**Background**

A brand that sells beginners' drones online needs a palm-size camera quadcopter, flown by handset and showing live video on the buyer's phone. Most returns in this class are for crash damage, a broken motor or rough handling in the post. The brand's handset and USB charging lead already exist and stay as they are.

**Goals**

- A forward-facing 720p camera, streamed over Wi-Fi.
- Ratings for the box: 3.7 V, 13.7 W in hover, 10 minutes (0.17 h) of hover on a charge.
- Control range of 80 m with the existing 2.4 GHz handset.
- The user changes the battery without tools and charges it outside the craft.
- Motors and propellers can be replaced without soldering.
- One control on the craft starts it, and stops all motors even if the software hangs.

**Constraints**

- At most 180 x 180 x 45 mm as packed, propellers fitted.
- At most 85 g with battery.
- Still flies after a 1 m drop onto a wooden floor.
- Used indoors and in calm, dry weather, up to 35 °C.
- The charging lead gives 4.2 V and 0.4 A through three flat blades, 0.5 mm thick and 3 mm wide, at 3 mm pitch: plus, thermistor, minus. The battery must take them.
- Propeller guards follow later as a clip-on accessory; provide a hold for them.
- 100,000 a year. It sells at about €50, so the craft may cost €17 at the factory, without handset and lead.
- The maker moulds toys and assembles circuit boards. Its moulds take at most four side slides each, and it has no ultrasonic welding.

**Design reasoning**

**What hover asks of the cell and the discs**

Everything hangs on weight, so I begin with hover. The rating needs 13.7 W × 0.17 h = 2.3 Wh. A 700 mAh pouch at 3.7 V holds 2.59 Wh, or 11.3 minutes at that power. It measures 22 x 43 x 9 mm and weighs 18 g. A 1,000 mAh pouch of the same section would be about 61 mm long and 26 g. Those 8 g would take my 75 g budget to 83 g, and since hover power rises with weight to the power 1.5, the draw would go to about 16 W. It would fly longer, but the smaller cell meets the ten minutes by calculation and leaves more thrust in hand, so it stays.

At 75 g each of four rotors lifts 0.075 × 9.81 / 4 = 0.18 N. I choose two-blade propellers 74 mm across. Discs that size standing clear beside a 35.4 mm body would span 35.4 + 4 × 37 = 183 mm, over the limit. So the discs overlap the body's corners and the blades pass above it, with more than 1.5 mm to the roof; thrust bends them away from it. The shafts stand 88 mm apart across and 80 mm apart lengthwise. That gives 162 x 154 mm over the discs, with 6 mm between front and rear discs.

Folding arms would pack smaller. But the fixed craft already fits the box, and four hinges would add play under the motors, flexing leads and cost. The arms are fixed.

**Four rotors without gears**

The €17 settles the motors. Brushless ones last longer, but each needs a three-phase driver; a brushed one needs a single transistor. Gears pay only with a larger, slower propeller, and at 80 mm between shafts there is no room for one. I take 8.5 x 20 mm coreless brushed motors with the propeller directly on the 1 mm shaft.

I estimate 0.92 mN m at 13,800 rpm in hover, which is 1.3 W at each shaft. Full throttle on a half-charged cell should reach 17,100 rpm and 1.4 mN m, for (17.1 / 13.8)² = 1.5 times the weight. The motor gives 1.3 mN m continuously and 1.9 mN m at the controller's 2.5 A limit, so full throttle is for short climbs only. The motor's two bronze bushes are the only bearings, and the inner one takes about 0.28 N of thrust at that throttle.

Both press fits must beat the torque and come apart in the right order. I estimate 30 N to pull a propeller off and 60 N to move a can in its seat, so at nominal sizes a propeller should come away without its motor. At the limits it won't: if force goes with interference, the tightest bore holds 30 × 0.075 / 0.03 = 75 N and the loosest seat 60 × 0.04 / 0.08 = 30 N. Before release those limits must be narrowed, or a forked lever supplied that bears on the can. As friction the nominal forces hold 30 × 0.5 = 15 mN m at the shaft and 60 × 4.25 = 255 mN m at the can.

**One frame, with ribs for arms**

I lay the craft out belly up, with +z toward the belly. One ABS moulding carries the motor pods, arms, deck and side walls. A single upright rib, 2.7 mm thick and 12.1 mm deep at the body, would be (12.1 / 2.7)² = 20 times softer sideways than upright. So each arm has two such ribs, at 33.4° and 46° to the x axis, which brace the pod as a triangle. They taper to 6.8 mm deep at the pod. Windows lighten them; four side slides form these, which is all the maker's moulds allow.

A channel 0.85 mm wide and 1.6 mm deep runs along each rib's belly edge. A motor's two 0.7 mm leads lie in the forward one, one on the other, and nibs 0.66 mm apart pinch them. Being open, the channel lets a motor go in or out with its plug on. Each pod holds 10.1 mm of the can and leaves 9.9 mm bare in the propeller's wash. Lugs, nubs and a keel on the pod give the later guard its hold.

**A battery that slides between two boards**

A loose pouch behind a door would be cheapest, but the user would handle a soft cell and a small plug. I put the cell in a hard cartridge, 51.4 x 26 x 11.5 mm, that slides in from the tail. It takes three mouldings where a door is one. Its receptacle takes the charging lead's blades, and the same blades stand in the craft. The controller's limit of 10.5 A stays under the 13 A of the contacts and the 14 A of the cell.

With no welding, the tray and lid snap together by four catches, and the tail cap hooks over both. The cap carries a latch above and below, so thumb and finger squeeze both. A tongue turning 3.6° moves its barb 12.8 × tan 3.6° = 0.8 mm, against 0.5 mm of overlap. I estimate 8 N a side. Posts on the cartridge stop the tongues from being overbent.

The flight board lies between deck and top cover, with the gyro, barometer, 2.4 GHz receiver and motor switches. The video board sits in the belly cover. It sheds an estimated 0.8 W, so it gets twenty 1.4 mm vents, and the feet keep the belly 4.6 mm off the ground. Each radio has its own quarter-wave wire. A 24-way flat cable joins the camera to the video board, and four leads run down a walled chute to the flight board. The power button holds the controller in reset, which opens the main switch and all four motor switches without firmware.

**What the moulds ask**

At 100,000 a year steel moulds pay, so eight pieces are injection moulded in ABS, with cover walls of 1 mm. Where a catch would need another slide, as on the belly cover and the tray, steel reaches through a window under the barb, and those faces lean 3° so that the mould shuts cleanly. The propellers are nylon (PA6), with edges 0.3 mm thick so that they fill. The feet are compression-moulded silicone. Pads and the cell's paper insulator are die cut. Motors, cell, camera, connectors and eight 1.4 x 5 mm screws are bought.

**Putting it together, and taking it apart**

The motors go into the frame plug first, then the feet. The flight board is screwed in and the motors plugged into it. The video board, camera and nose panel are joined on the bench and go down with the belly cover, which takes four screws. The top cover clips on with the button inside. Propellers follow, then the cartridge.

To change a motor, one takes out the battery, pulls the propeller, turns the other blades clear of the roof, prises off the top cover from the nose, unplugs the motor and the video board's leads, unscrews the belly cover and draws the motor out.

**Check against the brief**

- Size: met, 162 x 154 x 37 mm.
- Mass: to be weighed; the budget gives 75 g.
- 3.7 V: met. 13.7 W and 10 minutes: to be tested. The calculation leaves about a tenth in hand, which an old or cold cell will use up.
- 720p: met by the camera module. The stream and the 80 m range are to be tested.
- Battery without tools: met. Motors and propellers without soldering: met at nominal sizes; at the limits of the press fits it needs the change given above.
- Stop with hung software: met in the circuit; to be proved on the first boards, as is starting by the same button.
- 1 m drop: to be tested. It brings 0.075 × 9.81 × 1 = 0.74 J, and one arm may take it all. What an arm can absorb has yet to be worked out.
- 35 °C: to be tested. I expect the cans to run 32 K above the air. The video slows when its board reaches 60 °C and stops at 70 °C; it is also switched off if the cell reaches 50 °C. Full video at 35 °C leaves the board a rise of 25 K; whether it can shed 0.8 W within that must be calculated before release.
- Charging lead: its blades fit, three ways at 3 mm pitch in slots of 0.8 x 3.5 mm. But nothing in the model stops it going in upside down, which swaps plus and minus. The cartridge needs a key to suit the lead's housing, whose drawing I must ask of the brand.
- Guards: the hold is there; to be tested with the guard.
- Slides and welding: met, four slides at most and no welds.
- €17: not costed. Brushed direct drive, fixed arms and a one-piece frame serve it.

I accept some weak spots. Brushes wear. The motor seats relax after pressing, so their bore is held to -0.05/+0.04 mm. In the last fifth of the charge the controller trims the throttle to keep the video supply up, so the craft climbs less. The pouch has only 0.48 mm to swell, and that I can't accept: with age it may thicken by a tenth, 0.9 mm, and a lithium cell squeezed in a hard case can catch fire. That need is missed. Before release the cartridge must be made 1 mm deeper, to take the cell's tape and tolerances as well, and the body round it to suit. The cartridge lies 0.1 mm from the deck and 0.2 mm from the video board's hooks, so one of the two boards has to move outward. Which one, and how the cover over it, the leads and the tail cap follow, is still to be worked out. The model doesn't have this change yet: it still shows the 11.5 mm cartridge and the body that fits it.

design.py (build123d, millimetres) builds the pieces and their assembly, and ends with product, the parts list, where each made piece names the folder of its shop programs. Its other words: bodies: what moves as one, the first standing still; joins: how the copies of a body hold; joints: a tree, each at 0 in the pose drawn; after: joints that move first; holds_by: the pair that keeps a setting, or hand, or load; stops: copies that meet at the end of a range; followers: pushed along until they touch; cables: drawn only; order: each copy with the way it comes from, and how far; show: about six seconds of the product at work; comes_out: pulls right out; limbs: a latch, tab or flap that bends as part of its piece; yearly: how many are made in a year; spec: the ratings, loads, sizes and flows of such a product; drives: what moves each axis; tools: tool points with their payload; balances: it walks, flies, swims or balances; tolerances: datums, sizes and fits that matter, by piece. Part 1 of 2:

FILE: design.py
"""The body's pieces share one origin, the middle of the body: x across, +y to the nose, +z to the belly.
The cartridge's pieces have the same origin when it is pushed home."""
import math
from functools import cache

from build123d import *


# Layout
MID = 19.2  # the body's middle above the hub tops
ROTOR_X, ROTOR_Y = 44, 40
BATTERY_OUT, BATTERY_FREE = 29, 52
WALL, RIB, DRAFT = 1.0, 0.9, 0.6
SIDES = (1, -1)
SHUT_OFF = 3  # the lean of faces where a mould's halves shut on each other
LEAN, SHUT_LEAN = (math.tan(math.radians(angle)) for angle in (DRAFT, SHUT_OFF))

# Skin of the body
HALF_HEIGHT, CROWN_DROP, CREASE_X, CHAMFER = 13.2, 1.1, 14, 0.72
HALF_WIDTH, WAIST = 17.7, 0.7
NOSE_Y, NOSE_BOW, NOSE_CORNER = 33.8, 2.2, 1.07
TAIL_Y = -26.8
SPINE = [(-31, 0.75), (-15, 0.17), (0, 0), (12, 0.15)]  # y, fall of the crown
BROW = [(10, 0.75), (5.5, 1.35), (2.3, 2.8)]  # behind the nose, fall of the crown
PARTING = 3.5
CHEEK = 4.4
TOP_SEAM = [(23.5, -8.4), (26.8, -7), (28, -CHEEK)]  # y, z
BELLY_SEAM = [(26.8, 7), (28, CHEEK)]
TOP_Z, BELLY_Z = TOP_SEAM[0][1], BELLY_SEAM[0][1]
SCALLOP_Y, SCALLOP_X, SCALLOP_TIP, SCALLOP_FOOT = -25.9, 8.5, -29.2, 11.6
GAP = 0.1

# Arms: two ribs each, as angle from x, side of the arm, length from the pod's axis to the body, slide that forms the window
ARM_ANGLE, ARM_T, ARM_OFFSET, ARM_START = 40, 2.7, 2.1, 3.6
ARM_RIBS = [(33.4, 1, 30.8, (0, 1, 0)), (46, -1, 40.2, (1, 0, 0))]
ARM_BELLY, ARM_TOP = (9.3, 6.1), (2.5, -6)  # z of both edges, at the pod and at the body
CHANNEL_W, CHANNEL_DEPTH, RECESS_DEPTH = 0.85, 1.6, 0.35  # the channel takes two leads, one on the other
NIB_GAP, NIB_L, NIB_AT = 0.66, 2, (0.4, 0.75)  # nibs pinch the leads in it, at these parts of a rib's length

# Pods and feet
POD_RIM, POD_SEAT, POD_END = -1, 9.1, 15.8
POD_R, POD_END_R, POD_BORE, POD_ROOM_R, POD_FLOOR = 5.5, 4.45, 8.58, 3.1, 1.2
RIM_LEAN, POD_LEAN = (math.tan(math.radians(draft)) for draft in (1.5, 0.95))
GRIP_D, GRIP_W, GRIP_L, GRIP_COUNT = 8.42, 0.55, 8, 3  # straight ribs grip the can, and the wall springs between them; the drafted bore clears it
GRIP_LIMITS = [-0.05, 0.04]  # the widest seat still grips a warm can against its propeller's pull
LUG_R, LUG_H, LUG_ANGLES = 6.6, 1.5, (17, 56)
NUB_R, NUB_W, NUB_Z = 6.1, 1.8, (8.4, 10)
KEEL_R, KEEL_W, KEEL_Z = 6.1, 3, 8.8
LEAD_WINDOW_Z, LEAD_WINDOW_ANGLE = 10.8, 39
FOOT_D, FOOT_H, FOOT_HOLE = 6.8, 2, 4
FOOT_STEM, FOOT_LIP = 4.2, 0.6  # the stem is squeezed in its hole, and the lip spreads behind it

# Motors: 8520 coreless, shaft 1 x 5
MOTOR_D, MOTOR_L, SHAFT_D, SHAFT_L = 8.5, 20, 1, 5
CAN_T, END_CAP_L, TUBE_D, TUBE_L, BUSH_D, BUSH_L = 0.3, 2.5, 3, 14, 2.2, 1.6
MAGNET_D, CUP_D, CUP_T, CUP_END = 6.3, 7.6, 0.5, 15.6
MOTOR_Z = MID + POD_SEAT - MOTOR_L

# Propellers, from the hub's top: radius, leading edge y and z, trailing edge y and z, thickness
HUB_D, HUB_L, HUB_BORE, HUB_GAP = 4.3, 7.6, 0.97, 0.7
HUB_GRIP, HUB_GUIDE = 1.5, 1.04  # the bore is tight for this length and only guides beyond it: about 30 N on and off
HUB_BORE_LIMITS = [-0.045, 0.015]  # the largest bore still grips the shaft
HUB_FLOOR = HUB_L + HUB_GAP - SHAFT_L  # the shaft's end bottoms here, which keeps the hub off the can
BLADE = [(0.9, 1.4, 2.6, -1.4, 3.5, 1.2), (4, 2.1, 2.3, -3.5, 4.3, 1.1), (7, 2.7, 2.2, -5.2, 5, 0.9), (11, 3, 2.2, -5.8, 5.1, 0.8),
         (16, 2.8, 2.3, -5, 4.7, 0.75), (22, 2.4, 2.6, -3.6, 4.2, 0.7), (29, 2.2, 2.9, -2.3, 3.9, 0.6), (33, 2.1, 3.1, -1.9, 3.8, 0.6), (37, 2, 3.2, -1.6, 3.8, 0.6)]
BLADE_EDGE, CAMBER, TIP_R = 0.3, 0.05, 1.1  # nylon, and blunt edges, so that the thin blades fill
# name, side, end, hand, angle of the blades. The mould letters each blade and pod A or B; lettering is left off
ROTORS = [("front left", 1, 1, "A", -46), ("front right", -1, 1, "B", 38.5), ("rear right", -1, -1, "A", -38), ("rear left", 1, -1, "B", 40.5)]

# Inside the frame
FRAME_WALL, DECK = 1.35, (-5.8, -4.8)
RAIL_X, RAIL_Z, LEAD_IN = 13.2, -1.8, 0.8
BULKHEAD_Y, NOSE_INSIDE = (25.7, 27.1), 30.4
DECK_WINDOW_X, DECK_WINDOWS = 10.5, [(-20, -9.5), (-6.5, 21.5)]
LEAD_SLOT_X, LEAD_SLOTS = 14.4, [(-13.8, -6), (19.2, 24)]  # each passes a motor's plug
CHUTE_X, CHUTE_L = 14.7, 9  # the link harness runs down behind a wall, clear of the cartridge
GATE_AT, GATE_POST = (-13.8, 6), 1.6  # the sprue lands on a post under a rail, clear of the top cover and the flight board
CLIP_X, CLIP_Y, CLIP_Z, CLIP_W = 15.5, 16.6, -1.8, 2.8
CLIP_BARB, CLIP_RAMP = 0.55, 0.15  # the rear barbs are square; the backs of the front ones slope, so that the top cover can be prised off from the nose
CLIP_PLAY = 0.15  # room past a square barb, so that it drops in before the cover seats
SCREW_D, SCREW_L, PILOT_D, CLEARANCE_D = 1.4, 5, 1.2, 1.6  # the pilot at its mouth

# Belly cover
WELLS = [(s * 14.8, y) for y in (25.8, -20.8) for s in SIDES]
WELL_D, BOSS_R = 3.1, 1.55
VENT_D, VENT_PITCH, VENT_Y = 1.4, 3.4, 17.9
HOOK_W, HOOK_WINDOW, HOOKS = 4.6, 2.1, [(9.15, 17.6), (9.6, -7.7)]  # inner face, y
HOOK_BARB, HOOK_PLAY, SEAT_W = 0.4, 0.05, 1.2
PORT_D, PORT_Y, PORT_SLOT_X, PORT_SLOT_PITCH, PORT_SLOT = 2.8, -9.3, 4.8, 2.9, (3.1, 1.3)
LABEL_D, LABEL_Y = 9.8, 2.4

# Top cover and button
BUTTON_Y, BUTTON_D, BUTTON_FLANGE_D, BUTTON_SEAT = -8, 10.8, 12.6, -11.4
BUTTON_PLAY, SWITCH_TRAVEL = 0.25, 0.25  # the play keeps tolerances from holding the switch down
BUTTON_TRAVEL = BUTTON_PLAY + SWITCH_TRAVEL
LIGHT_SLOTS, LIGHT_SLOT_W = [(2, 10.4), (6.9, 8.4), (11.8, 6.6), (16.7, 5.6)], 2.3  # y, length

# Nose panel and camera
PANEL_W, PANEL_H, PANEL_R, PANEL_BORDER, PANEL_EAR, PANEL_EAR_Y = 24, 16, 3.4, 0.9, 1.2, 29
BEZEL_D, LENS_D = 9, 2.4
CAMERA_W, CAMERA_Y, CAMERA_BASE, CAMERA_L, BARREL_D = 8, 27.2, 2.6, 4.1, 6.6

# Battery cartridge
BOX_Y, BOX_Z, BOX_SEAM, BOX_END = (-29.3, 22.1), (-4.7, 6.8), 1, 1.2
TRAY_X, TRAY_INSIDE, LID_X, BOX_INSIDE = 13, 11.35, 12.5, 11.5
CATCH_Y, CATCH_W, CATCH_LEDGE = (-15.3, 9), 5.6, 5.8  # an arm's width at the seam
CATCH_PLAY, CATCH_WINDOW = 0.2, 1.65  # beside an arm; across the mould's window under it
LEDGE_BEVEL = 0.5  # keeps the lid's catch ledges off the pouch's shoulders
HOLE_D, HOLE_PITCH, HOLE_COUNT, HOLE_Y = 1.4, (2.95, 3.8), (7, 10), -5.2
CELL_SIZE, CELL_FRONT, CELL_R = (22, 43, 9), 15.6, 2.5
CELL_PAD, CELL_INSULATOR = (18, 6, 1), (22, 8.4, 0.5)
TAB_W, TAB_T, TAB_Z, TAB_FOLD = 3, 0.15, -3.3, 1.4  # the cell's nickel tabs: where they leave the pouch, and where they fold back
CELL_FLOOR, CELL_STOP_Y, CELL_STOP_H = BOX_Z[0] + RIB, CELL_FRONT + CELL_INSULATOR[2], 1.3

# Tail cap and its latches
CAP_Y, CAP_FLAT_X, CAP_SWEEP, CAP_FALL, CAP_PANEL, CAP_WALL = -34.6, 6.1, 0.58, 1.3, 0.7, 1.05
LOUVRE_PITCH, LOUVRE_ENDS = 2.9, (11.3, 12.3, 12.3, 13.3, 12.3, 11.3)
CAP_HOOK_W, CAP_BARB, CAP_WINDOWS = 5.4, 0.65, [(7.5, 5.8), (-6.6, -4.9)]  # z of the hook's arm, of the window's other edge
PAD_X, PAD_Y, PAD_L, PAD_PITCH = 7.9, -30.4, 7.8, 1.1
TONGUE_X, TONGUE_Z, TONGUE_TIP, BARB_Y, BARB_H = 3.7, (9.9, 11), -19.9, -20.8, 0.6
LATCH_ROOT_Y, LATCH_ANGLE, LATCH_PLAY = -33.6, 3.6, 0.3
PAD_SLIT, PAD_SLIT_END, PAD_GROOVES = 0.7, -33.7, (0.3, 0.8)  # two slits free the pad's middle; depth of the grooves beside and between them
LATCH_STOP_W, LATCH_STOP_Y = 3, (-26.3, -24.6)

# Boards and what plugs into them
BOARD_T = 0.8
FLIGHT_Z, FLIGHT_X, FLIGHT_Y, EAR_X, EAR_W = -6.8, 12.3, (-20.4, 26.4), 16.2, 4.6
FLIGHT_SCREWS = [(s * x, y) for x, y in ((14.7, -3.3), (8.6, 24.2)) for s in SIDES]
VIDEO_Z, VIDEO_X, VIDEO_Y = 7.8, HOOKS[1][0] - HOOK_PLAY, (-11.8, 26.2)
GUARD_Y, GUARD_X, GUARD_Z = 17.2, 11.2, (-3.8, 5.5)  # the cell's protection board
TAB_PADS, TAB_PAD = [(s * 8.4, -0.9) for s in SIDES], 3.4
SOCKET_SIZE, PLUG_SIZE, PLUG_PITCH = (4.5, 1.8, 1.55), (3.7, 0.5, 1.25), 1.2  # Molex Pico-EZmate 78171 and 78172: long, wider than its ways, high
MOTOR_WAYS, MOTOR_SOCKET_AT = 2, (10, 14.4)  # where its leads leave
LINK_WAYS, LINK_Y, LINK_X = 4, 6, (10, 8.6)  # where its leads leave, on either board
CAMERA_SOCKET, CAMERA_SOCKET_Y = (16.1, 5.6, 2), 25.7  # Hirose FH12-24S-0.5SH: wide, deep, high; its mouth
CAMERA_TAIL, CAMERA_TAIL_IN, CAMERA_TAIL_Z = (12.5, 4.5, 0.3), 3.5, 0.5  # the stiffened end of the camera's cable, and how far it goes in
BLADE_PITCH, HEADER_Y, HEADER_X, SOCKET_X, SOCKET_H, PIN_D = 3, (22.4, 25.7), 5.2, 4.6, 5.2, 1
SWITCH_W, SWITCH_H = 5.2, 1.5
BARO_AT, BARO_SIZE, BARO_FOAM, BARO_SEAT = (-8, 4.5), (2.5, 2, 1), (5, 5, 4), -11.5
RADIO_AERIAL, VIDEO_AERIAL = (-11.1, 1), (7.4, 13.4)  # pads of two quarter-wave wires
LEAD_D, LINK_LEAD_D = 0.7, 0.6  # AWG 28 and 30
FLIGHT_FACE, PLUG_LEVEL = FLIGHT_Z - BOARD_T, SOCKET_SIZE[2] - PLUG_SIZE[2] / 2
WINDING_OHMS, MOTOR_MOST_A = 0.75, 2.5


# ---------------------------------------------------------------- shapes that several pieces share

def block(x, y, z, taper=0):
    """A block between two values on each axis; with taper it narrows from its root z[0] to its tip z[1]."""
    with BuildPart() as part:
        with BuildSketch(Plane.XY.offset(z[0])):
            with Locations((sum(x) / 2, sum(y) / 2)):
                Rectangle(abs(x[1] - x[0]), abs(y[1] - y[0]))
        extrude(amount=z[1] - z[0], taper=taper)
    return part.part


def wedge(x, y, z, drafts=(DRAFT, DRAFT)):
    """A block that narrows from its root z[0] to its tip z[1]: its two x sides by their drafts, its y sides as a shut-off does."""
    def outline(span, angles):
        low, high = (abs(z[1] - z[0]) * math.tan(math.radians(angle)) for angle in angles)
        return [(span[0], z[0]), (span[1], z[0]), (span[1] - high, z[1]), (span[0] + low, z[1])]
    with BuildPart() as part:
        add(prism(Plane.YZ, outline(y, (SHUT_OFF, SHUT_OFF)), x))
        add(prism(Plane.XZ, outline(x, drafts), (-y[1], -y[0])), mode=Mode.INTERSECT)
    return part.part


def post(at, d, z, taper=0):
    """A round post from its root z[0] to its tip z[1]."""
    with BuildPart() as part:
        with BuildSketch(Plane.XY.offset(z[0])):
            with Locations(at):
                Circle(d / 2)
        extrude(amount=z[1] - z[0], taper=taper)
    return part.part


def fin(x, z, y):
    """A block that narrows along y, from its root y[0] to its tip y[1]."""
    with BuildPart() as part:
        with BuildSketch(Plane.XZ.offset(-y[0])):
            with Locations((sum(x) / 2, sum(z) / 2)):
                Rectangle(abs(x[1] - x[0]), abs(z[1] - z[0]))
        extrude(amount=y[0] - y[1], taper=DRAFT)
    return part.part


def prism(plane, points, span):
    """A polygon on a plane, drawn out between two distances from it."""
    with BuildPart() as part:
        with BuildSketch(plane.offset(min(span))):
            Polygon(*points, align=None)
        extrude(amount=abs(span[1] - span[0]), dir=plane.z_dir)
    return part.part


def turned(points):
    """A profile of (radius, z) turned about z."""
    with BuildPart() as part:
        with BuildSketch(Plane.XZ):
            Polygon(*points, align=None)
        revolve(axis=Axis.Z)
    return part.part


def sector(points, angles):
    """A profile of (radius, z) turned about z from one angle to another."""
    with BuildPart() as part:
        with BuildSketch(Plane.XZ.rotated((0, 0, angles[0]))):
            Polygon(*points, align=None)
        revolve(axis=Axis.Z, revolution_arc=angles[1] - angles[0])
    return part.part


def about(middle, width):
    return middle - width / 2, middle + width / 2


def both(shape, plane=Plane.YZ):
    return [shape, shape.mirror(plane)]


def half_width(y):
    return HALF_WIDTH - WAIST * (y / TAIL_Y) ** 2


def skin_profile(x, height, nose):
    """The body's outline along its length, at one x."""
    crown = [(y, height - fall) for y, fall in SPINE] + [(nose - back * height / HALF_HEIGHT, height - fall * height / HALF_HEIGHT) for back, fall in BROW]
    upper = crown + [(nose - 0.45, height * 0.58), (nose - 0.1, height * 0.3)]
    with BuildSketch(Plane.YZ.offset(x)) as profile:
        with BuildLine():
            outline = Spline(*upper, (nose, 0), *[(y, -z) for y, z in upper[::-1]])
            Line(outline @ 1, outline @ 0)
        make_face()
    return profile.sketch


def side_outline(z, inset):
    x = lambda y: half_width(y) - inset - LEAN * abs(z - PARTING)
    with BuildSketch(Plane.XY.offset(z)) as outline:
        with BuildLine():
            for s in SIDES:
                ThreePointArc(*[(s * x(y), y) for y in (-40, 0, 40)])
                Line((-x(40), s * 40), (x(40), s * 40))
        make_face()
    return outline.sketch


@cache
def skin(inset=0):
    """The body's outer shape, or that shape so much smaller all round: crowned faces, a chamfer along each edge, bowed sides."""
    crease, flank = CREASE_X - 0.35 * inset, 4.6
    height = lambda x: HALF_HEIGHT - inset - CROWN_DROP * (x / CREASE_X) ** 2
    nose = lambda x: NOSE_Y - inset - NOSE_BOW * (x / CREASE_X) ** 2
    with BuildPart() as part:
        loft([skin_profile(x, height(x), nose(x)) for x in (-crease, -crease / 2, 0, crease / 2, crease)])
        for s in SIDES:
            loft([skin_profile(s * crease, height(crease), nose(crease)),
                  skin_profile(s * (crease + flank), height(crease) - CHAMFER * flank, nose(crease) - NOSE_CORNER * flank)], ruled=True)
        loft([side_outline(z, inset) for z in (-16, PARTING, 16)], ruled=True, mode=Mode.INTERSECT)
    return part.part


def beyond_seam(seam, way, reach=60):
    """All that lies on a cover's side of its seam."""
    return prism(Plane.YZ, [(-reach, seam[0][1]), *seam, (reach, seam[-1][1]), (reach, way * reach), (-reach, way * reach)], (-reach, reach))


def behind_scallop(shift=0):
    """All that lies behind the covers' scalloped rear edge."""
    tip, edge = SCALLOP_TIP + shift, TAIL_Y + shift
    with BuildPart() as part:
        with BuildSketch():
            with BuildLine():
                ThreePointArc((-SCALLOP_X, tip), (0, SCALLOP_Y + shift), (SCALLOP_X, tip))
                for s in SIDES:
                    Polyline((s * SCALLOP_X, tip), (s * (SCALLOP_X + 0.6), tip), (s * SCALLOP_FOOT, edge), (s * 25, edge), (s * 25, -45), (0, -45))
            make_face()
        extrude(amount=20, both=True)
    return part.part


def panel_outline(grow, y):
    """The nose panel's outline, drawn out between two values of y."""
    with BuildPart() as part:
        with BuildSketch(Plane.XZ.offset(-y[0])):
            RectangleRounded(PANEL_W + 2 * grow, PANEL_H + 2 * grow, PANEL_R + grow)
        extrude(amount=y[0] - y[1])
    return part.part


# ---------------------------------------------------------------- frame

def rib_point(rib, u, across, z):
    """A point of the front left arm: u along a rib from the pod's axis, across toward the rib's outer face."""
    a, side = math.radians(rib[0]), rib[1]
    out = side * (ARM_OFFSET + across)
    return Vector(ROTOR_X - u * math.cos(a) - out * math.sin(a), ROTOR_Y - u * math.sin(a) + out * math.cos(a), z)


def rib_edge(rib, edge, u):
    return edge[0] + (edge[1] - edge[0]) * (u - ARM_START) / (rib[2] - ARM_START)


def rib_plane(rib, across):
    """An upright plane along a rib, with u and z as its axes."""
    origin = rib_point(rib, 0, across, 0)
    along = rib_point(rib, 1, across, 0) - origin
    return Plane(origin, x_dir=along, z_dir=along.cross(Vector(0, 0, 1)))


def rib_section(rib, u, flare=0):
    belly, top = rib_edge(rib, ARM_BELLY, u), rib_edge(rib, ARM_TOP, u)
    half = lambda z: ARM_T / 2 - LEAN * abs(z - PARTING)
    side = [(half(belly), belly), (half(PARTING), PARTING), (half(top + 0.5), top + 0.5), (half(top + 0.5) - 0.5, top)]
    return Face(Wire.make_polygon([rib_point(rib, u, t, z) for t, z in [(t + flare, z) for t, z in side] + [(-t, z) for t, z in side[::-1]]]))


def rib_outline(rib, across, ends, margins, radius):
    """A rounded four-sided outline on a rib; ends: u at the pod, and at the body along the belly and the top edge."""
    with BuildSketch(rib_plane(rib, across)) as outline:
        corners = [(u, rib_edge(rib, ARM_BELLY, u) - margins[0]) for u in ends[:2]] + [(u, rib_edge(rib, ARM_TOP, u) + margins[1]) for u in (ends[2], ends[0])]
        Polygon(*corners[::-1], align=None)
        fillet(outline.vertices(), radius)
    return outline.sketch


def rib_window(rib, reach=1.2):
    """The recess in a rib's outer face and the window in it, both open along the slide that forms them."""
    root, pull = rib[2], Vector(rib[3])
    floor = ARM_T / 2 - RECESS_DEPTH
    normal = rib_point(rib, 0, 1, 0) - rib_point(rib, 0, 0, 0)
    window = lambda less: rib_outline(rib, floor, (7.5 + less, root - 4.6 - less, root - 7.2 - less), (3.1 + less, 1.9 + less), 0.7 - less)
    with BuildPart() as part:
        extrude(rib_outline(rib, floor, (6.1, root - 3.4, root - 3.4), (2.3, 1.2), 0.8), amount=reach, dir=pull)
        loft([window(0), window(0.08).translate(-pull * (ARM_T / normal.dot(pull)))], ruled=True)
    return part.part


def rib_channel(rib):
    """The leads' channel along a rib's belly edge, with its nibs, and its notch in the body's wall."""
    root = rib[2]
    floor = [(ARM_START, POD_SEAT), (5.5, POD_SEAT)] + [(u, rib_edge(rib, ARM_BELLY, u) - CHANNEL_DEPTH) for u in (11, root)]
    mouth = Plane(rib_point(rib, 0, 0, 10), x_dir=rib_plane(rib, 0).x_dir, z_dir=(0, 0, 1))
    with BuildPart() as part:
        with BuildSketch(mouth):
            Rectangle(2 * (root + 2.4), CHANNEL_W)
        extrude(amount=-8, taper=DRAFT)
        add(prism(rib_plane(rib, 0), floor + [(root + 2.5, floor[-1][1] - 1.6), (root + 2.5, 11), (ARM_START, 11)], (-1, 1)), mode=Mode.INTERSECT)
        for share in NIB_AT:
            for s in SIDES:
                ends = about(share * root, NIB_L)
                add(prism(rib_plane(rib, 0), [(ends[0], 0), (ends[1], 0), (ends[1], 11), (ends[0], 11)], (s * NIB_GAP / 2, s)), mode=Mode.SUBTRACT)
    return part.part


def pod_place():
    return Location((ROTOR_X, ROTOR_Y, 0), (0, 0, ARM_ANGLE))


def under_rib(width, reach, level):
    """The steel that comes up a pod's wall, on its +x side, to the underside of a nub or the keel."""
    grow = SHUT_LEAN * (level - POD_RIM)
    return block((POD_BORE / 2 + 0.4 - grow, reach + 0.5 + grow), about(0, width + 2 * grow), (POD_RIM, level), SHUT_OFF)


def pod():
    """A motor pod, +x outward, with the lugs, nubs and keel that hold a propeller guard."""
    with BuildPart() as lugs:
        add(both(sector([(POD_R - 0.5, POD_RIM), (LUG_R, POD_RIM), (LUG_R, POD_RIM + LUG_H), (POD_R + 0.05, POD_RIM + LUG_H), (POD_R - 0.02, PARTING), (POD_R - 0.5, PARTING)], LUG_ANGLES), Plane.XZ))
        add(under_rib(KEEL_W, KEEL_R, KEEL_Z), mode=Mode.SUBTRACT)  # their inner ends lie along the keel's steel
    with BuildPart() as part:
        add(turned([(0, POD_RIM), (POD_R - RIM_LEAN * (PARTING - POD_RIM), POD_RIM), (POD_R, PARTING), (POD_R - POD_LEAN * (POD_SEAT - PARTING), POD_SEAT),
                    (POD_END_R + 0.05, POD_END - 0.3), (POD_END_R - 0.25, POD_END), (0, POD_END)]))
        add(lugs.part)
        add(block(about(0, NUB_W), (-NUB_R, NUB_R), NUB_Z))
        with BuildPart():
            add(block((3, KEEL_R), about(0, KEEL_W), (KEEL_Z, POD_END), taper=2))
            add(prism(Plane.XZ, [(KEEL_R, 11), (7, 11), (7, POD_END), (POD_END_R + 0.2, POD_END), (POD_R - 0.3, 13)], (-2, 2)), mode=Mode.SUBTRACT)
    return part.part


def pod_room():
    """The motor's seat, the room for its leads, their window toward the arm and the hole for the foot."""
    bore = POD_BORE / 2
    mouth = bore + POD_LEAN * (POD_SEAT - POD_RIM)
    with BuildPart() as grip:
        add(sector([(mouth + 0.05, POD_RIM + 0.6), (GRIP_D / 2, POD_SEAT - GRIP_L), (GRIP_D / 2, POD_SEAT), (mouth + 0.05, POD_SEAT)], about(0, 360 / GRIP_COUNT)))
        add(block((0, POD_R), about(0, GRIP_W), (POD_SEAT, POD_RIM), 0.8), mode=Mode.INTERSECT)
    with BuildPart() as part:
        add(turned([(0, POD_RIM), (mouth + 0.15, POD_RIM), (mouth, POD_RIM + 0.3), (bore, POD_SEAT), (POD_ROOM_R, POD_SEAT), (POD_ROOM_R - 0.2, POD_END - POD_FLOOR),
                    (FOOT_HOLE / 2, POD_END - POD_FLOOR), (FOOT_HOLE / 2, POD_END), (0, POD_END)]))
        with PolarLocations(0, GRIP_COUNT):
            add(grip.part, mode=Mode.SUBTRACT)
        add(sector([(2, POD_SEAT), (bore, POD_SEAT), (bore - 0.1, LEAD_WINDOW_Z), (2, LEAD_WINDOW_Z)], about(180, 2 * LEAD_WINDOW_ANGLE)))
        with BuildPart():
            with BuildSketch(Plane.XY.offset(POD_END)):
                Polygon((0, 0), *[(-8, s * 8 * math.tan(math.radians(LEAD_WINDOW_ANGLE))) for s in SIDES], align=None)
            extrude(amount=POD_SEAT - POD_END, taper=1)
            add(turned([(2, POD_SEAT), (7, POD_SEAT), (7, POD_END), (bore - 0.2, POD_END), (bore - 0.1, LEAD_WINDOW_Z), (2, LEAD_WINDOW_Z)]), mode=Mode.INTERSECT)
    return part.part


def four(shape):
    return [copy for side in both(shape) for copy in both(side, Plane.XZ)]


def tub_outline(z, grow):
    """The inside of the frame in plan: open at the tail for the cartridge and at the nose for the panel."""
    x = lambda y: half_width(y) - FRAME_WALL + grow
    rear, corner, mouth = TAIL_Y + FRAME_WALL - grow, 27.7, PANEL_W / 2 + GAP + grow
    with BuildSketch(Plane.XY.offset(z)) as outline:
        with BuildLine():
            for s in SIDES:
                ThreePointArc(*[(s * x(y), y) for y in (rear, 0, corner)])
                Polyline((s * x(corner), corner), (s * (13.3 + grow), NOSE_INSIDE + grow), (s * mouth, NOSE_INSIDE + grow), (s * mouth, 40), (0, 40))
                Polyline((s * x(rear), rear), (s * (RAIL_X + grow), rear), (s * (RAIL_X + grow), TAIL_Y + 0.5), (s * (RAIL_X + 1 + grow), TAIL_Y - 0.5), (0, TAIL_Y - 0.5))
        make_face()
    return outline.sketch


@cache
def frame_blank():
    """The frame before the slides have formed its windows."""
    with BuildPart() as arm:
        add(pod().moved(pod_place()))
        for rib in ARM_RIBS:
            blend = [(-1.4, 0), (0.4, 0.2), (2.4, 0.9)] if rib[1] < 0 else [(1.6, 0)]  # the inner rib blends into the body's side
            loft([rib_section(rib, ARM_START)] + [rib_section(rib, rib[2] + u, flare) for u, flare in blend], ruled=True)
        add(pod_room().moved(pod_place()), mode=Mode.SUBTRACT)
    with BuildPart() as part:
        add(skin())
        add([beyond_seam(TOP_SEAM, -1), beyond_seam(BELLY_SEAM, 1), block((-20, 20), (-40, TAIL_Y), (-15, 15))], mode=Mode.SUBTRACT)
        add(four(arm.part))
        for level, way in zip(DECK, (-1, 1)):
            loft([tub_outline(level, 0), tub_outline(level + way * 14, 14 * LEAN)], ruled=True, mode=Mode.SUBTRACT)
        add(block((-14, 14), (BULKHEAD_Y[1], 40), about(sum(DECK) / 2, 1.4)), mode=Mode.SUBTRACT)
        # Rails for the cartridge, bulkhead, bosses for the belly cover's and the board's screws
        add(both(block((RAIL_X, LEAD_SLOT_X), (TAIL_Y + 0.6, BULKHEAD_Y[1]), (DECK[1], RAIL_Z), DRAFT)))
        add(block((-14, 14), BULKHEAD_Y, (DECK[1], CHEEK), DRAFT))
        add(both(block((PANEL_W / 2 + GAP, RAIL_X + 0.5), (BULKHEAD_Y[0] + 0.3, PANEL_EAR_Y - 0.15), (-CHEEK, CHEEK), DRAFT)))
        for x, y in WELLS:
            add(post((x, y), 2 * BOSS_R + 0.1, (DECK[1], BELLY_Z), DRAFT))
            add(block((x, math.copysign(half_width(y) - 0.5, x)), about(y, 2 * BOSS_R - 0.7), (DECK[1], BELLY_Z), DRAFT))
        for x, y in FLIGHT_SCREWS:
            for z in ((DECK[0], FLIGHT_Z), (DECK[1], RAIL_Z)):
                add(block((math.copysign(RAIL_X, x), math.copysign(half_width(y) - 0.5, x)), about(y, 3.1), z, DRAFT) if abs(x) > RAIL_X else post((x, y), 3.2, z, DRAFT))
            if abs(x) < RAIL_X:
                add(block(about(x, 2), (y, BULKHEAD_Y[0] + 0.3), (DECK[1], RAIL_Z), DRAFT))
        add([post((0, BUTTON_Y), 2, (DECK[0], FLIGHT_Z)), post(GATE_AT, GATE_POST, (DECK[0], TOP_Z), 1)])
        add(four(block((CLIP_X + 0.05, half_width(CLIP_Y) - 0.5), about(CLIP_Y, CLIP_W), (DECK[1], CLIP_Z), DRAFT)))
        add(both(prism(Plane.XZ, [(CLIP_X + 0.08, CLIP_Z), (CLIP_X + 1.08, CLIP_Z), (CLIP_X + 1.08, CLIP_Z + CLIP_RAMP / (CLIP_BARB - 0.05))], about(-CLIP_Y, CLIP_W - 0.1))))
        add(block((RAIL_X, CHUTE_X), about(LINK_Y, CHUTE_L + 2), (DECK[1], BOX_Z[1]), DRAFT))
        # Openings in the deck: for the board's underside, the battery header, the leads and the top cover's clips
        through = (DECK[0] - 0.5, DECK[1] + 0.5)
        add([block((-DECK_WINDOW_X, DECK_WINDOW_X), y, through) for y in DECK_WINDOWS], mode=Mode.SUBTRACT)
        add(block(about(0, 2 * HEADER_X + 0.6), (0, BULKHEAD_Y[0]), through), mode=Mode.SUBTRACT)
        for ends in LEAD_SLOTS:  # from the rail out to the wall
            slot = [(LEAD_SLOT_X, y) for y in ends[::-1]] + [(half_width(y) - FRAME_WALL - 0.01, y) for y in ends]
            add(both(prism(Plane.XY, slot, DECK)), mode=Mode.SUBTRACT)
        add(four(block((CLIP_X - 1.6, CLIP_X + 0.05), about(CLIP_Y, CLIP_W + 0.3), DECK, DRAFT)), mode=Mode.SUBTRACT)
        add(four(block((RAIL_X - 0.3, CLIP_X), about(CLIP_Y, CLIP_W + 0.5), (RAIL_Z, DECK[1]), 1)), mode=Mode.SUBTRACT)
        add(block((CHUTE_X, half_width(LINK_Y + CHUTE_L / 2) - FRAME_WALL - 0.05), about(LINK_Y, CHUTE_L), DECK, 1), mode=Mode.SUBTRACT)  # lets the link plug through
        add(block(about(0, LATCH_STOP_W + 1.2), (TAIL_Y - 1, LATCH_STOP_Y[1] + 0.4), DECK, 1), mode=Mode.SUBTRACT)  # clears the tray's latch stop
        ramp = [(TAIL_Y - 1.5, DECK[1] - 1), (TAIL_Y + 1.5, DECK[1]), (TAIL_Y + 1.5, DECK[1] + 1), (TAIL_Y - 1.5, DECK[1] + 1)]
        add(prism(Plane.YZ, ramp, (-RAIL_X, RAIL_X)), mode=Mode.SUBTRACT)  # leads the cartridge onto the deck
        add([post(at, PILOT_D, (BELLY_Z, BELLY_Z - 4.8), 0.8) for at in WELLS] + [post(at, PILOT_D, (FLIGHT_Z, RAIL_Z), 0.8) for at in FLIGHT_SCREWS], mode=Mode.SUBTRACT)
        add([copy for rib in ARM_RIBS for copy in four(rib_channel(rib))], mode=Mode.SUBTRACT)
    return part.part


def make_frame():
    with BuildPart() as part:
        add(frame_blank())
        add([copy for rib in ARM_RIBS for copy in four(rib_window(rib))], mode=Mode.SUBTRACT)
    return part.part


def make_foot():
    """A rubber pad whose stem buttons into the pod's end."""
    r, stem, lip = FOOT_D / 2, FOOT_STEM / 2, FOOT_HOLE / 2 + FOOT_LIP
    with BuildPart() as part:
        add(turned([(0, FOOT_H), (r - 0.1, FOOT_H), (r, 0), (stem, 0), (stem, -POD_FLOOR), (lip, -POD_FLOOR), (lip, -POD_FLOOR - 0.5), (stem - 0.4, -POD_FLOOR - 1.8), (0, -POD_FLOOR - 1.8)]))
        fillet(part.edges().sort_by(Axis.Z)[-1], 0.5)
    return part.part


# ---------------------------------------------------------------- covers, button and nose

def cover_fittings(way):
    """What both covers have inside: the ledge that a battery latch catches behind, and tabs that locate the cover in the frame."""
    root, seam = way * HALF_HEIGHT, BELLY_Z if way > 0 else TOP_Z
    fittings = [prism(Plane.YZ, [(BARB_Y - 3.4, root), (BARB_Y - 3.4, way * 12), (BARB_Y - 1.3, way * (TONGUE_Z[1] + GAP)), (BARB_Y - LATCH_PLAY, way * (TONGUE_Z[1] + GAP)), (BARB_Y - LATCH_PLAY, root)], about(0, 2 * TONGUE_X))]
    for y in ((-14, 14) if way > 0 else (1,)):
        face = half_width(abs(y) + 1.5) - FRAME_WALL - GAP
        fittings += both(block((face - WALL - 0.1, face), about(y, 3), (root, seam - way), DRAFT))
        fittings += both(block((face - 0.5, HALF_WIDTH), about(y, 2.6), (root, seam), DRAFT))
    return fittings


def cover_shell(seam, way, fittings):
    """A cover's wall, with its fittings cut to lie inside it."""
    with BuildPart() as inside:
        add(fittings)
        add(skin(WALL / 2), mode=Mode.INTERSECT)
    with BuildPart() as part:
        add(skin())
        add(skin(WALL), mode=Mode.SUBTRACT)
        add(beyond_seam(seam, way), mode=Mode.INTERSECT)
        add([behind_scallop(GAP), panel_outline(GAP, (29, 40))], mode=Mode.SUBTRACT)
        add(inside.part)
    return part.part


def make_top_cover():
    root, tip = -HALF_HEIGHT, CLIP_Z + 1.8
    fittings = cover_fittings(-1) + [post((0, BUTTON_Y), BUTTON_FLANGE_D + 1, (root, BUTTON_SEAT))]
    fittings += [block(about(BARO_AT[0], BARO_FOAM[0] + 0.4), about(BARO_AT[1], BARO_FOAM[1] + 0.4), (root, BARO_SEAT), DRAFT)]  # a flat for the barometer's foam
    fittings += four(block((CLIP_X - RIB - 0.15, CLIP_X + 0.1), about(CLIP_Y, CLIP_W + 0.1), (root, tip), DRAFT))  # clips into the deck
    fittings += four(block((CLIP_X - 0.5, HALF_WIDTH), about(CLIP_Y, CLIP_W - 0.2), (root, TOP_Z)))
    with BuildPart() as part:
        add(cover_shell(TOP_SEAM, -1, fittings))
        for y, back, ramp in ((CLIP_Y, CLIP_Z, CLIP_RAMP), (-CLIP_Y, CLIP_Z + CLIP_PLAY, 0)):
            barb = [(CLIP_X - 0.4, back), (CLIP_X + 0.05, back), (CLIP_X + CLIP_BARB, back + ramp), (CLIP_X + CLIP_BARB, CLIP_Z + 0.5), (CLIP_X - 0.2, tip), (CLIP_X - 0.4, tip)]
            add(both(prism(Plane.XZ, barb, about(-y, CLIP_W - 0.3))))
        r = BUTTON_D / 2 + 0.2
        add(turned([(0, -10), (r, -10), (r, root + 0.7), (r + 2, root - 0.5), (0, root - 0.5)]).moved(Pos(0, BUTTON_Y)), mode=Mode.SUBTRACT)
        with BuildSketch(Plane.XY.offset(root - 1)):
            for y, length in LIGHT_SLOTS:
                with Locations((0, y)):
                    SlotOverall(length, LIGHT_SLOT_W)
        extrude(amount=3, mode=Mode.SUBTRACT)
    return part.part


def hook_window(face, y):
    return wedge((face - HOOK_WINDOW, face), about(y, HOOK_W), (HALF_HEIGHT, VIDEO_Z - GAP), (SHUT_OFF, DRAFT))


def well(at):
    return post(at, WELL_D + 0.1, (HALF_HEIGHT, BELLY_Z + WALL), DRAFT)


def guide_rib(y):
    """Its rear end is cut back to lead the cartridge in."""
    edge = BOX_Z[1] + 0.2
    with BuildPart() as part:
        add(block((LID_X - 0.8, LID_X + 0.3), y, (HALF_HEIGHT, edge), DRAFT))
        add(prism(Plane.YZ, [(y[0], edge), (y[0] + 3 * LEAD_IN, edge), (y[0], edge + 1.5 * LEAD_IN)], (0, HALF_WIDTH)), mode=Mode.SUBTRACT)
    return part.part


def make_belly_cover():
    root = HALF_HEIGHT
    fittings = cover_fittings(1) + [post(at, WELL_D + 2 * RIB + 0.1, (root, BELLY_Z), DRAFT) for at in WELLS]
    for y in ((TAIL_Y + 0.6, LINK_Y - CHUTE_L / 2 + 1), (LINK_Y + CHUTE_L / 2 - 1, 24.5)):  # ribs that guide the cartridge
        fittings += both(guide_rib(y))
    for face, y in HOOKS:  # hooks for the video board
        fittings += both(wedge((face - 0.2, face + WALL - 0.05), about(y, HOOK_W), (root, BELLY_Z)))
    for y, way in zip(VIDEO_Y, (-1, 1)):  # its seats and end stops
        fittings += both(block((VIDEO_X - SEAT_W, VIDEO_X), (y - way * 0.7, y + way * 1.2), (root, VIDEO_Z + BOARD_T)))
        fittings += both(block((VIDEO_X - SEAT_W, VIDEO_X), (y + way * 0.2, y + way * 1.2), (VIDEO_Z + BOARD_T, VIDEO_Z)))
    with BuildPart() as part:
        add(cover_shell(BELLY_SEAM, 1, fittings))
        for face, y in HOOKS:
            add(both(prism(Plane.XZ, [(face + 0.4, VIDEO_Z - GAP), (face - HOOK_BARB, VIDEO_Z - GAP), (face - HOOK_BARB, VIDEO_Z - 0.25), (face, BELLY_Z), (face + 0.4, BELLY_Z)], about(-y, HOOK_W - 0.7))))
            add(both(hook_window(face, y)), mode=Mode.SUBTRACT)
        for at in WELLS:
            add([well(at), post(at, CLEARANCE_D, (BELLY_Z, root))], mode=Mode.SUBTRACT)
        with BuildSketch(Plane.XY.offset(root + 1)):
            with Locations((0, VENT_Y)):
                with GridLocations(VENT_PITCH, VENT_PITCH, 4, 5):
                    Circle(VENT_D / 2)
            with Locations((0, PORT_Y)):
                Circle(PORT_D / 2)
            with Locations((0, PORT_Y - PORT_SLOT_PITCH / 2)):
                with GridLocations(2 * PORT_SLOT_X, PORT_SLOT_PITCH, 2, 2):
                    SlotOverall(*PORT_SLOT)
        extrude(amount=-4, mode=Mode.SUBTRACT)
    return part.part


def make_label():
    with BuildPart() as part:
        add(post((0, LABEL_Y), LABEL_D, (10, 15)))
        add(skin().moved(Pos(0, 0, 0.1)), mode=Mode.INTERSECT)
        add(skin(), mode=Mode.SUBTRACT)
    return part.part


def make_power_button():
    """A cup with a flange that keeps it under the top cover and a stem that stands just off the switch; z = 0 is the flange's seat."""
    r, face, stem = BUTTON_D / 2, -HALF_HEIGHT - BUTTON_SEAT, FLIGHT_FACE - SWITCH_H - BUTTON_PLAY - BUTTON_SEAT
    with BuildPart() as part:
        add(turned([(0, face - 0.1), (r - 0.4, face), (r - 0.05, face + 0.35), (r, 0), (BUTTON_FLANGE_D / 2, 0), (BUTTON_FLANGE_D / 2, RIB), (r - RIB, RIB),
                    (r - WALL - 0.05, face + WALL), (0.85, face + WALL), (0.75, stem), (0, stem)]))
    return part.part


def make_nose_panel():
    back = CAMERA_Y + CAMERA_L
    with BuildPart() as part:
        add(skin())
        add(panel_outline(0, (NOSE_INSIDE - GAP, 40)), mode=Mode.INTERSECT)
        with BuildPart(mode=Mode.SUBTRACT):
            add(panel_outline(-WALL - 0.1, (29, 40)))
            add(skin(WALL + 0.25), mode=Mode.INTERSECT)
        with BuildPart(mode=Mode.SUBTRACT):  # the field lies a little below its border
            add(panel_outline(-PANEL_BORDER, (29, 40)))
            add(skin(0.2), mode=Mode.SUBTRACT)
        # Ears behind the frame's cheeks, and the camera's pocket
        ear = PANEL_W / 2
        add(both(block((ear - WALL - 0.1, ear + PANEL_EAR), (PANEL_EAR_Y, NOSE_INSIDE - GAP), about(0, 2 * CHEEK - 1))))
        with BuildSketch(Plane.XZ.offset(-32.7)):
            RectangleRounded(CAMERA_W + 2 * WALL + 0.8, CAMERA_W + 2 * WALL + 0.8, WALL)
        extrude(amount=32.7 - CAMERA_Y - 1.4, taper=DRAFT)
        with BuildSketch(Plane.XZ.offset(-CAMERA_Y)):
            Rectangle(CAMERA_W + 0.2, CAMERA_W + 0.2)
        extrude(amount=-CAMERA_L, taper=DRAFT, mode=Mode.SUBTRACT)
        # The lens hood: a bezel round a stepped cone
        steps = [(3.5, 0.4), (3.45, -0.2), (3, -0.25), (2.9, -0.6), (2.4, -0.65), (2.3, -1), (1.8, -1.05), (1.7, -1.4), (LENS_D / 2, -1.45), (LENS_D / 2, back - NOSE_Y)]
        at_nose = Location((0, NOSE_Y, 0), (-90, 0, 0))
        add(turned([(0, -1), (BEZEL_D / 2, -1), (BEZEL_D / 2, 0.05), (BEZEL_D / 2 - 0.3, 0.3), (0, 0.3)]).moved(at_nose))
        add(turned([(0, 0.4), *steps, (0, back - NOSE_Y)]).moved(at_nose), mode=Mode.SUBTRACT)
    return part.part


def make_camera():
    """Looks along +z from its back face."""
    with BuildPart() as part:
        add(block(about(0, CAMERA_W), about(0, CAMERA_W), (0, CAMERA_BASE)))
        add(turned([(0, CAMERA_BASE), (BARREL_D / 2, CAMERA_BASE), (BARREL_D / 2, CAMERA_L), (1.05, CAMERA_L), (1.05, CAMERA_L + 0.7), (0.6, CAMERA_L + 0.95), (0, CAMERA_L + 1)]))
    return part.part


# ---------------------------------------------------------------- motors (z = 0 at the shaft's face) and propellers

def make_motor_can():
    r, end = MOTOR_D / 2, MOTOR_L - 0.4
    with BuildPart() as part:
        add(turned([(BUSH_D / 2, 0), (r - 0.3, 0), (r, 0.3), (r, end), (r - CAN_T, end), (r - CAN_T, 0.5), (TUBE_D / 2, 0.5), (TUBE_D / 2, TUBE_L), (BUSH_D / 2, TUBE_L)]))
    return part.part


def make_motor_magnet():
    with BuildPart() as part:
        add(turned([(TUBE_D / 2, 1.5), (MAGNET_D / 2, 1.5), (MAGNET_D / 2, TUBE_L), (TUBE_D / 2, TUBE_L)]))
    return part.part


def make_motor_bush():
    with BuildPart() as part:
        add(turned([(SHAFT_D / 2 + 0.02, 0), (BUSH_D / 2, 0), (BUSH_D / 2, BUSH_L), (SHAFT_D / 2 + 0.02, BUSH_L)]))
    return part.part


def make_motor_end_cap():
    """Carries the brushes, and takes the shaft's end."""
    r, start, rim = MOTOR_D / 2, MOTOR_L - END_CAP_L, MOTOR_L - 0.4
    with BuildPart() as part:
        add(turned([(0, rim - 0.4), (2.6, rim - 0.4), (2.6, start), (r - CAN_T, start), (r - CAN_T, rim), (r - 0.1, rim), (r - 0.3, MOTOR_L), (0, MOTOR_L)]))
        add(both(block((0.82, 1), (-2.7, 2.7), (start + 0.3, start + 1))))
    return part.part


def make_motor_rotor():
    """Shaft, self-supporting winding cup and commutator."""
    r, cup, end = SHAFT_D / 2, CUP_D / 2, MOTOR_L - 0.85
    with BuildPart() as part:
        add(turned([(0, -SHAFT_L), (r - 0.1, -SHAFT_L), (r, 0.1 - SHAFT_L), (r, TUBE_L + 0.05), (1, TUBE_L + 0.05), (1, CUP_END - 1), (cup - CUP_T, CUP_END - 1), (cup - CUP_T, 1.2), (cup, 1.2),
                    (cup, CUP_END), (1.6, CUP_END + 0.6), (0.8, CUP_END + 0.6), (0.8, end - 0.4), (r, end - 0.4), (r, end), (0, end)]))
    return part.part


def blade_line(row, side):
    """Points across a blade from its leading edge: on the suction face (-1), the camber line (0) or the pressure face (1)."""
    r, y0, z0, y1, z1, thick = row
    bulge = lambda t: 4 * t * (1 - t)
    return [Vector(r, y0 + (y1 - y0) * t, z0 + (z1 - z0) * t - CAMBER * (y0 - y1) * bulge(t) + side * (BLADE_EDGE + (thick - BLADE_EDGE) * bulge(t) ** 0.5) / 2) for t in (0, 0.2, 0.5, 0.8, 1)]


def blade_section(row):
    upper, lower = blade_line(row, 1), blade_line(row, -1)
    return Face(Wire([Edge.make_spline(upper), Edge.make_line(upper[-1], lower[-1]), Edge.make_spline(lower[::-1]), Edge.make_line(lower[0], upper[0])]))


def make_propeller_a():
    r, (tip, lead, _, trail, _, _) = HUB_D / 2, BLADE[-1]
    with BuildPart() as blade:
        loft([blade_section(row) for row in BLADE])
        with BuildSketch():
            with Locations((tip, (lead + trail) / 2)):
                Rectangle(2 * TIP_R, 6)
                RectangleRounded(8, lead - trail + 0.2, TIP_R - 0.1, align=(Align.MAX, Align.CENTER), mode=Mode.SUBTRACT)
        extrude(amount=6, mode=Mode.SUBTRACT)
    with BuildPart() as part:
        with BuildSketch(Plane.XZ):
            with BuildLine():
                RadiusArc((0.8, 0), (r - 0.02, 1.9), -r)
                Polyline((r - 0.02, 1.9), (r, 3), (r - 0.08, HUB_L), (0, HUB_L), (0, 0), (0.8, 0))
            make_face()
        revolve(axis=Axis.Z)
        with PolarLocations(0, 2):
            add(blade.part)
        tight, guide, grip_end = HUB_BORE / 2, HUB_GUIDE / 2, HUB_FLOOR + HUB_GRIP  # pressed on the 1 mm motor shaft
        add(turned([(0, HUB_FLOOR), (tight, HUB_FLOOR), (tight, grip_end), (guide, grip_end + 0.2), (guide, HUB_L - 0.4), (guide + 0.3, HUB_L), (0, HUB_L)]), mode=Mode.SUBTRACT)
        add(post((0, 0), HUB_GUIDE, (0, HUB_FLOOR - 1.2), DRAFT), mode=Mode.SUBTRACT)  # the hole in the dome cores it out
    return part.part


def make_propeller_b():
    with BuildPart() as part:
        mirror(make_propeller_a(), Plane.XZ)
    return part.part


# ---------------------------------------------------------------- battery cartridge

def box_outline(half, z, taper, inside=False):
    """The cartridge in plan, from z[0] to z[1]; its front corners lead it into the frame."""
    y = (BOX_Y[0] + BOX_END, BOX_Y[1] - BOX_END) if inside else BOX_Y
    with BuildPart() as part:
        with BuildSketch(Plane.XY.offset(z[0])) as plan:
            with Locations((0, sum(y) / 2)):
                Rectangle(2 * half, y[1] - y[0])
            chamfer(plan.vertices().group_by(Axis.Y)[-1], 0.4 if inside else 1)
        extrude(amount=z[1] - z[0], taper=taper)
    return part.part


def box_lead_in(face):
    """The bevel along the nose's edge on that face."""
    s = math.copysign(1, face)
    return prism(Plane.YZ, [(BOX_Y[1] - LEAD_IN, face), (BOX_Y[1], face - s * LEAD_IN), (BOX_Y[1], face)], (-RAIL_X, RAIL_X))

def box_vents():
    with BuildPart() as part:
        with BuildSketch(Plane.XY.offset(BOX_Z[0] - 1)):
            with Locations((0, HOLE_Y)):
                with GridLocations(*HOLE_PITCH, *HOLE_COUNT):
                    Circle(HOLE_D / 2)
        extrude(amount=BOX_Z[1] - BOX_Z[0] + 2)
    return part.part


def socket_mouth():
    """Widest at the seam."""
    with BuildPart() as part:
        add([block(about(0, 2 * SOCKET_X + 0.5), (BOX_Y[1] - 2, BOX_Y[1] + 1), (BOX_SEAM, z), SHUT_OFF) for z in about(BOX_SEAM, SOCKET_H + 0.2)])
    return part.part


def cap_ridge(window, face):
    """The ridge along the cartridge's rear edge that a hook of the tail cap snaps over."""
    crest = window[0] - math.copysign(GAP, window[0])
    return prism(Plane.YZ, [(BOX_Y[0] + 0.1, face * 0.9), (BOX_Y[0] + 0.1, crest - math.copysign(0.4, crest)), (BOX_Y[0] + 0.6, crest), (BOX_Y[0] + 1.1, crest), (BOX_Y[0] + 1.1, face * 0.9)], about(0, CAP_HOOK_W))


def latch_stop(face):
    """A post that a latch's tongue lands on once its barb is free, so that a hard pinch can't overbend it."""
    top = TONGUE_Z[0] - (LATCH_STOP_Y[1] - LATCH_ROOT_Y) * math.tan(math.radians(LATCH_ANGLE)) - 0.05
    return block(about(0, LATCH_STOP_W), LATCH_STOP_Y, (face - math.copysign(0.4, face), math.copysign(top, face)), 1)


def board_slots(z):
    """Ribs on both sides of the protection board, and one across. The cell's insulator bears on the rear ones, which keep it off the solder joints."""
    across = block(about(0, 2 * TAB_PADS[0][0] - TAB_W - 1), (CELL_STOP_Y, CELL_STOP_Y + WALL), (z[0], z[0] + math.copysign(CELL_STOP_H, z[1] - z[0])), DRAFT)
    return [across] + [rib for y in (CELL_STOP_Y, GUARD_Y + BOARD_T + GAP) for rib in both(block((GUARD_X - 0.9, BOX_INSIDE + 0.5), (y, y + WALL), z, DRAFT))]


def catch_span(y, z, play=0):
    """A catch arm's two edges at one height. They lean with the steel that forms its barb"""
    return about(y, CATCH_W + 2 * play - 2 * SHUT_LEAN * (z - BOX_SEAM))


def catch_window(y):
    face = BOX_INSIDE + 0.1
    return wedge((face - CATCH_WINDOW, face), catch_span(y, BOX_Z[0]), (BOX_Z[0], CATCH_LEDGE), (SHUT_OFF, DRAFT))


def catch_notch(y):
    return wedge((BOX_INSIDE - 0.15, TRAY_X + 1), catch_span(y, BOX_SEAM, CATCH_PLAY), (BOX_SEAM, CATCH_LEDGE - GAP), (DRAFT, SHUT_OFF))


def catch_rebate(y):
    return block((BOX_INSIDE - 0.6, TRAY_X + 1), catch_span(y, CATCH_LEDGE - GAP, CATCH_PLAY), (CATCH_LEDGE - GAP, BOX_Z[1]))


def make_battery_tray():
    # Four catch arms reach over the lid; their edges and the seam lie open on the cartridge's side
    with BuildPart() as part:
        add(box_outline(TRAY_X, (BOX_SEAM, BOX_Z[0]), DRAFT))
        add(box_outline(TRAY_INSIDE, (BOX_SEAM, CELL_FLOOR), DRAFT, inside=True), mode=Mode.SUBTRACT)
        for y in CATCH_Y:
            add(both(block((LID_X, TRAY_X + 1), about(y, CATCH_W + 0.2), (BOX_Z[0], BOX_SEAM), DRAFT)), mode=Mode.SUBTRACT)
            add(both(wedge((TRAY_INSIDE, LID_X + 0.05), catch_span(y, BOX_SEAM), (BOX_SEAM, BOX_Z[1]))))
            add(both(prism(Plane.XZ, [(BOX_INSIDE + 0.4, CATCH_LEDGE), (BOX_INSIDE - 0.45, CATCH_LEDGE), (BOX_INSIDE - 0.45, CATCH_LEDGE + 0.2), (BOX_INSIDE + 0.1, BOX_Z[1]), (BOX_INSIDE + 0.4, BOX_Z[1])], catch_span(-y, BOX_Z[1]))))
            add(both(catch_window(y)), mode=Mode.SUBTRACT)
        add([*board_slots((CELL_FLOOR, BOX_SEAM - 0.5)), cap_ridge(CAP_WINDOWS[1], BOX_Z[0]), latch_stop(BOX_Z[0])])
        add([box_vents(), socket_mouth(), box_lead_in(BOX_Z[0])], mode=Mode.SUBTRACT)
    return part.part


def make_battery_lid():
    field = BOX_Z[1] - 0.12
    (inner, outer), (root, tip) = (BOX_INSIDE - 1.5, BOX_INSIDE + 0.5), (field - 0.5, CATCH_LEDGE - GAP - 0.95)
    ledge = [(inner, root), (inner, tip + LEDGE_BEVEL), (inner + LEDGE_BEVEL, tip), (outer, tip), (outer, root)]
    with BuildPart() as part:
        add(box_outline(LID_X + 0.04, (BOX_SEAM, BOX_Z[1]), DRAFT))
        add(box_outline(BOX_INSIDE + 0.04, (BOX_SEAM, field - WALL), DRAFT, inside=True), mode=Mode.SUBTRACT)
        add(block((-10.3, 10.3), (BOX_Y[0] + 2, BOX_Y[1] - 2), (field, BOX_Z[1])), mode=Mode.SUBTRACT)
        for y in CATCH_Y:
            add(both(prism(Plane.XZ, ledge, about(-y, CATCH_W + 2))))
            add(both(catch_notch(y)) + both(catch_rebate(y)), mode=Mode.SUBTRACT)
        add([*board_slots((field - WALL, BOX_SEAM + 1.5)), cap_ridge(CAP_WINDOWS[0], BOX_Z[1]), latch_stop(BOX_Z[1])])
        add([box_vents(), socket_mouth(), box_lead_in(BOX_Z[1])], mode=Mode.SUBTRACT)
    return part.part


def cap_section(y, inset):
    """The tail cap across: it carries on the body's section, and falls toward the tail."""
    along = (y - TAIL_Y) / (CAP_Y - TAIL_Y)
    height = HALF_HEIGHT - 0.55 - CAP_FALL * along - inset
    crease = (CREASE_X - 0.35 * inset - 0.1 * along, height - CROWN_DROP + 0.55 * along)
    side = half_width(TAIL_Y) - 0.05 - 0.4 * along - inset
    corner = (side, crease[1] - CHAMFER * (side - crease[0]))
    with BuildSketch(Plane.XZ.offset(-y)) as section:
        with BuildLine():
            for s in SIDES:
                ThreePointArc((-crease[0], s * crease[1]), (0, s * height), (crease[0], s * crease[1]))
                Polyline((s * crease[0], crease[1]), (s * corner[0], corner[1]), (s * corner[0], -corner[1]), (s * crease[0], -crease[1]))
        make_face()
    return section.sketch


def cap_back(x, out=0):
    return CAP_Y - out + CAP_SWEEP * max(abs(x) - CAP_FLAT_X, 0)


def cap_plan(out):
    """All that lies in front of the cap's three rear facets, moved so far outward."""
    return prism(Plane.XY, [(x, cap_back(x, out)) for x in (-20, -CAP_FLAT_X, CAP_FLAT_X, 20)] + [(20, -15), (-20, -15)], (-20, 20))


@cache
def cap_body(inset=0):
    with BuildPart() as part:
        loft([cap_section(y, inset) for y in (CAP_Y - 2, SCALLOP_Y + 1)], ruled=True)
    return part.part


def cap_room():
    with BuildPart() as part:
        add(cap_body(WALL + 0.3))
        add(cap_plan(-CAP_WALL), mode=Mode.INTERSECT)
    return part.part


def cap_panel():
    """The raised, bevelled panel on the three rear facets."""
    def facet(corners, out):
        return Face(Wire.make_polygon([(x, cap_back(x, out), z) for x, z in corners]))
    rims = [(-0.2, 10.8, (13.6, 10.4), (16.4, 8.3)), (CAP_PANEL, 9.1, (12.9, 8.9), (14.6, 7.6))]
    with BuildPart() as part:
        loft([facet([(-CAP_FLAT_X, z), (CAP_FLAT_X, z), (CAP_FLAT_X, -z), (-CAP_FLAT_X, -z)], out) for out, z, _, _ in rims], ruled=True)
        for s in SIDES:
            loft([facet([(s * x, w) for x, w in ((CAP_FLAT_X, z), a, b, (b[0], -b[1]), (a[0], -a[1]), (CAP_FLAT_X, -z))], out) for out, z, a, b in rims], ruled=True)
    return part.part


def hook_wedge(z, end, drafts=(0, 0)):
    """As wide as a hook of the tail cap, from the inside of the rear wall forward to y = end."""
    return wedge(z, about(0, CAP_HOOK_W), (CAP_Y + CAP_WALL, end), drafts).moved(Plane.ZX.location)


def cap_window(window):
    """A window in the rear wall, and the steel that runs on through it to form a hook's barb; round corners keep the latch's load from cracking it."""
    height, depth = abs(window[0] - window[1]) + 0.16, CAP_WALL + 1
    with BuildPart() as part:
        with BuildSketch(Plane.XZ.offset(1 - CAP_Y)):
            with Locations((0, sum(window) / 2)):
                RectangleRounded(CAP_HOOK_W + 1.1, height, 0.55)
        extrude(amount=-depth, taper=DRAFT)
        add(hook_wedge(about(sum(window) / 2, height - 2 * LEAN * depth), BOX_Y[0] + 1.25, (SHUT_OFF, DRAFT) if window[0] > 0 else (DRAFT, SHUT_OFF)))
    return part.part


def pad_grooves(half, depth, count):
    with BuildPart() as part:
        with BuildSketch():
            with Locations((0, PAD_Y)):
                with GridLocations(0, PAD_PITCH, 1, count):
                    Rectangle(2 * half, 0.5)
                Ellipse(PAD_X, PAD_L / 2, mode=Mode.INTERSECT)
        extrude(amount=15, both=True)
        add(cap_body(depth), mode=Mode.SUBTRACT)
        add(cap_plan(-0.4), mode=Mode.INTERSECT)
    return part.part


def pad_slit():
    """Runs from the pad's front edge back to the rear wall, and ends round there."""
    with BuildPart() as part:
        with BuildSketch(Plane.XY.offset(TONGUE_Z[0] - 1)):
            with Locations((TONGUE_X + PAD_SLIT / 2, PAD_SLIT_END + PAD_L)):
                SlotOverall(2 * PAD_L, PAD_SLIT, rotation=90)
        extrude(amount=5)
    return part.part
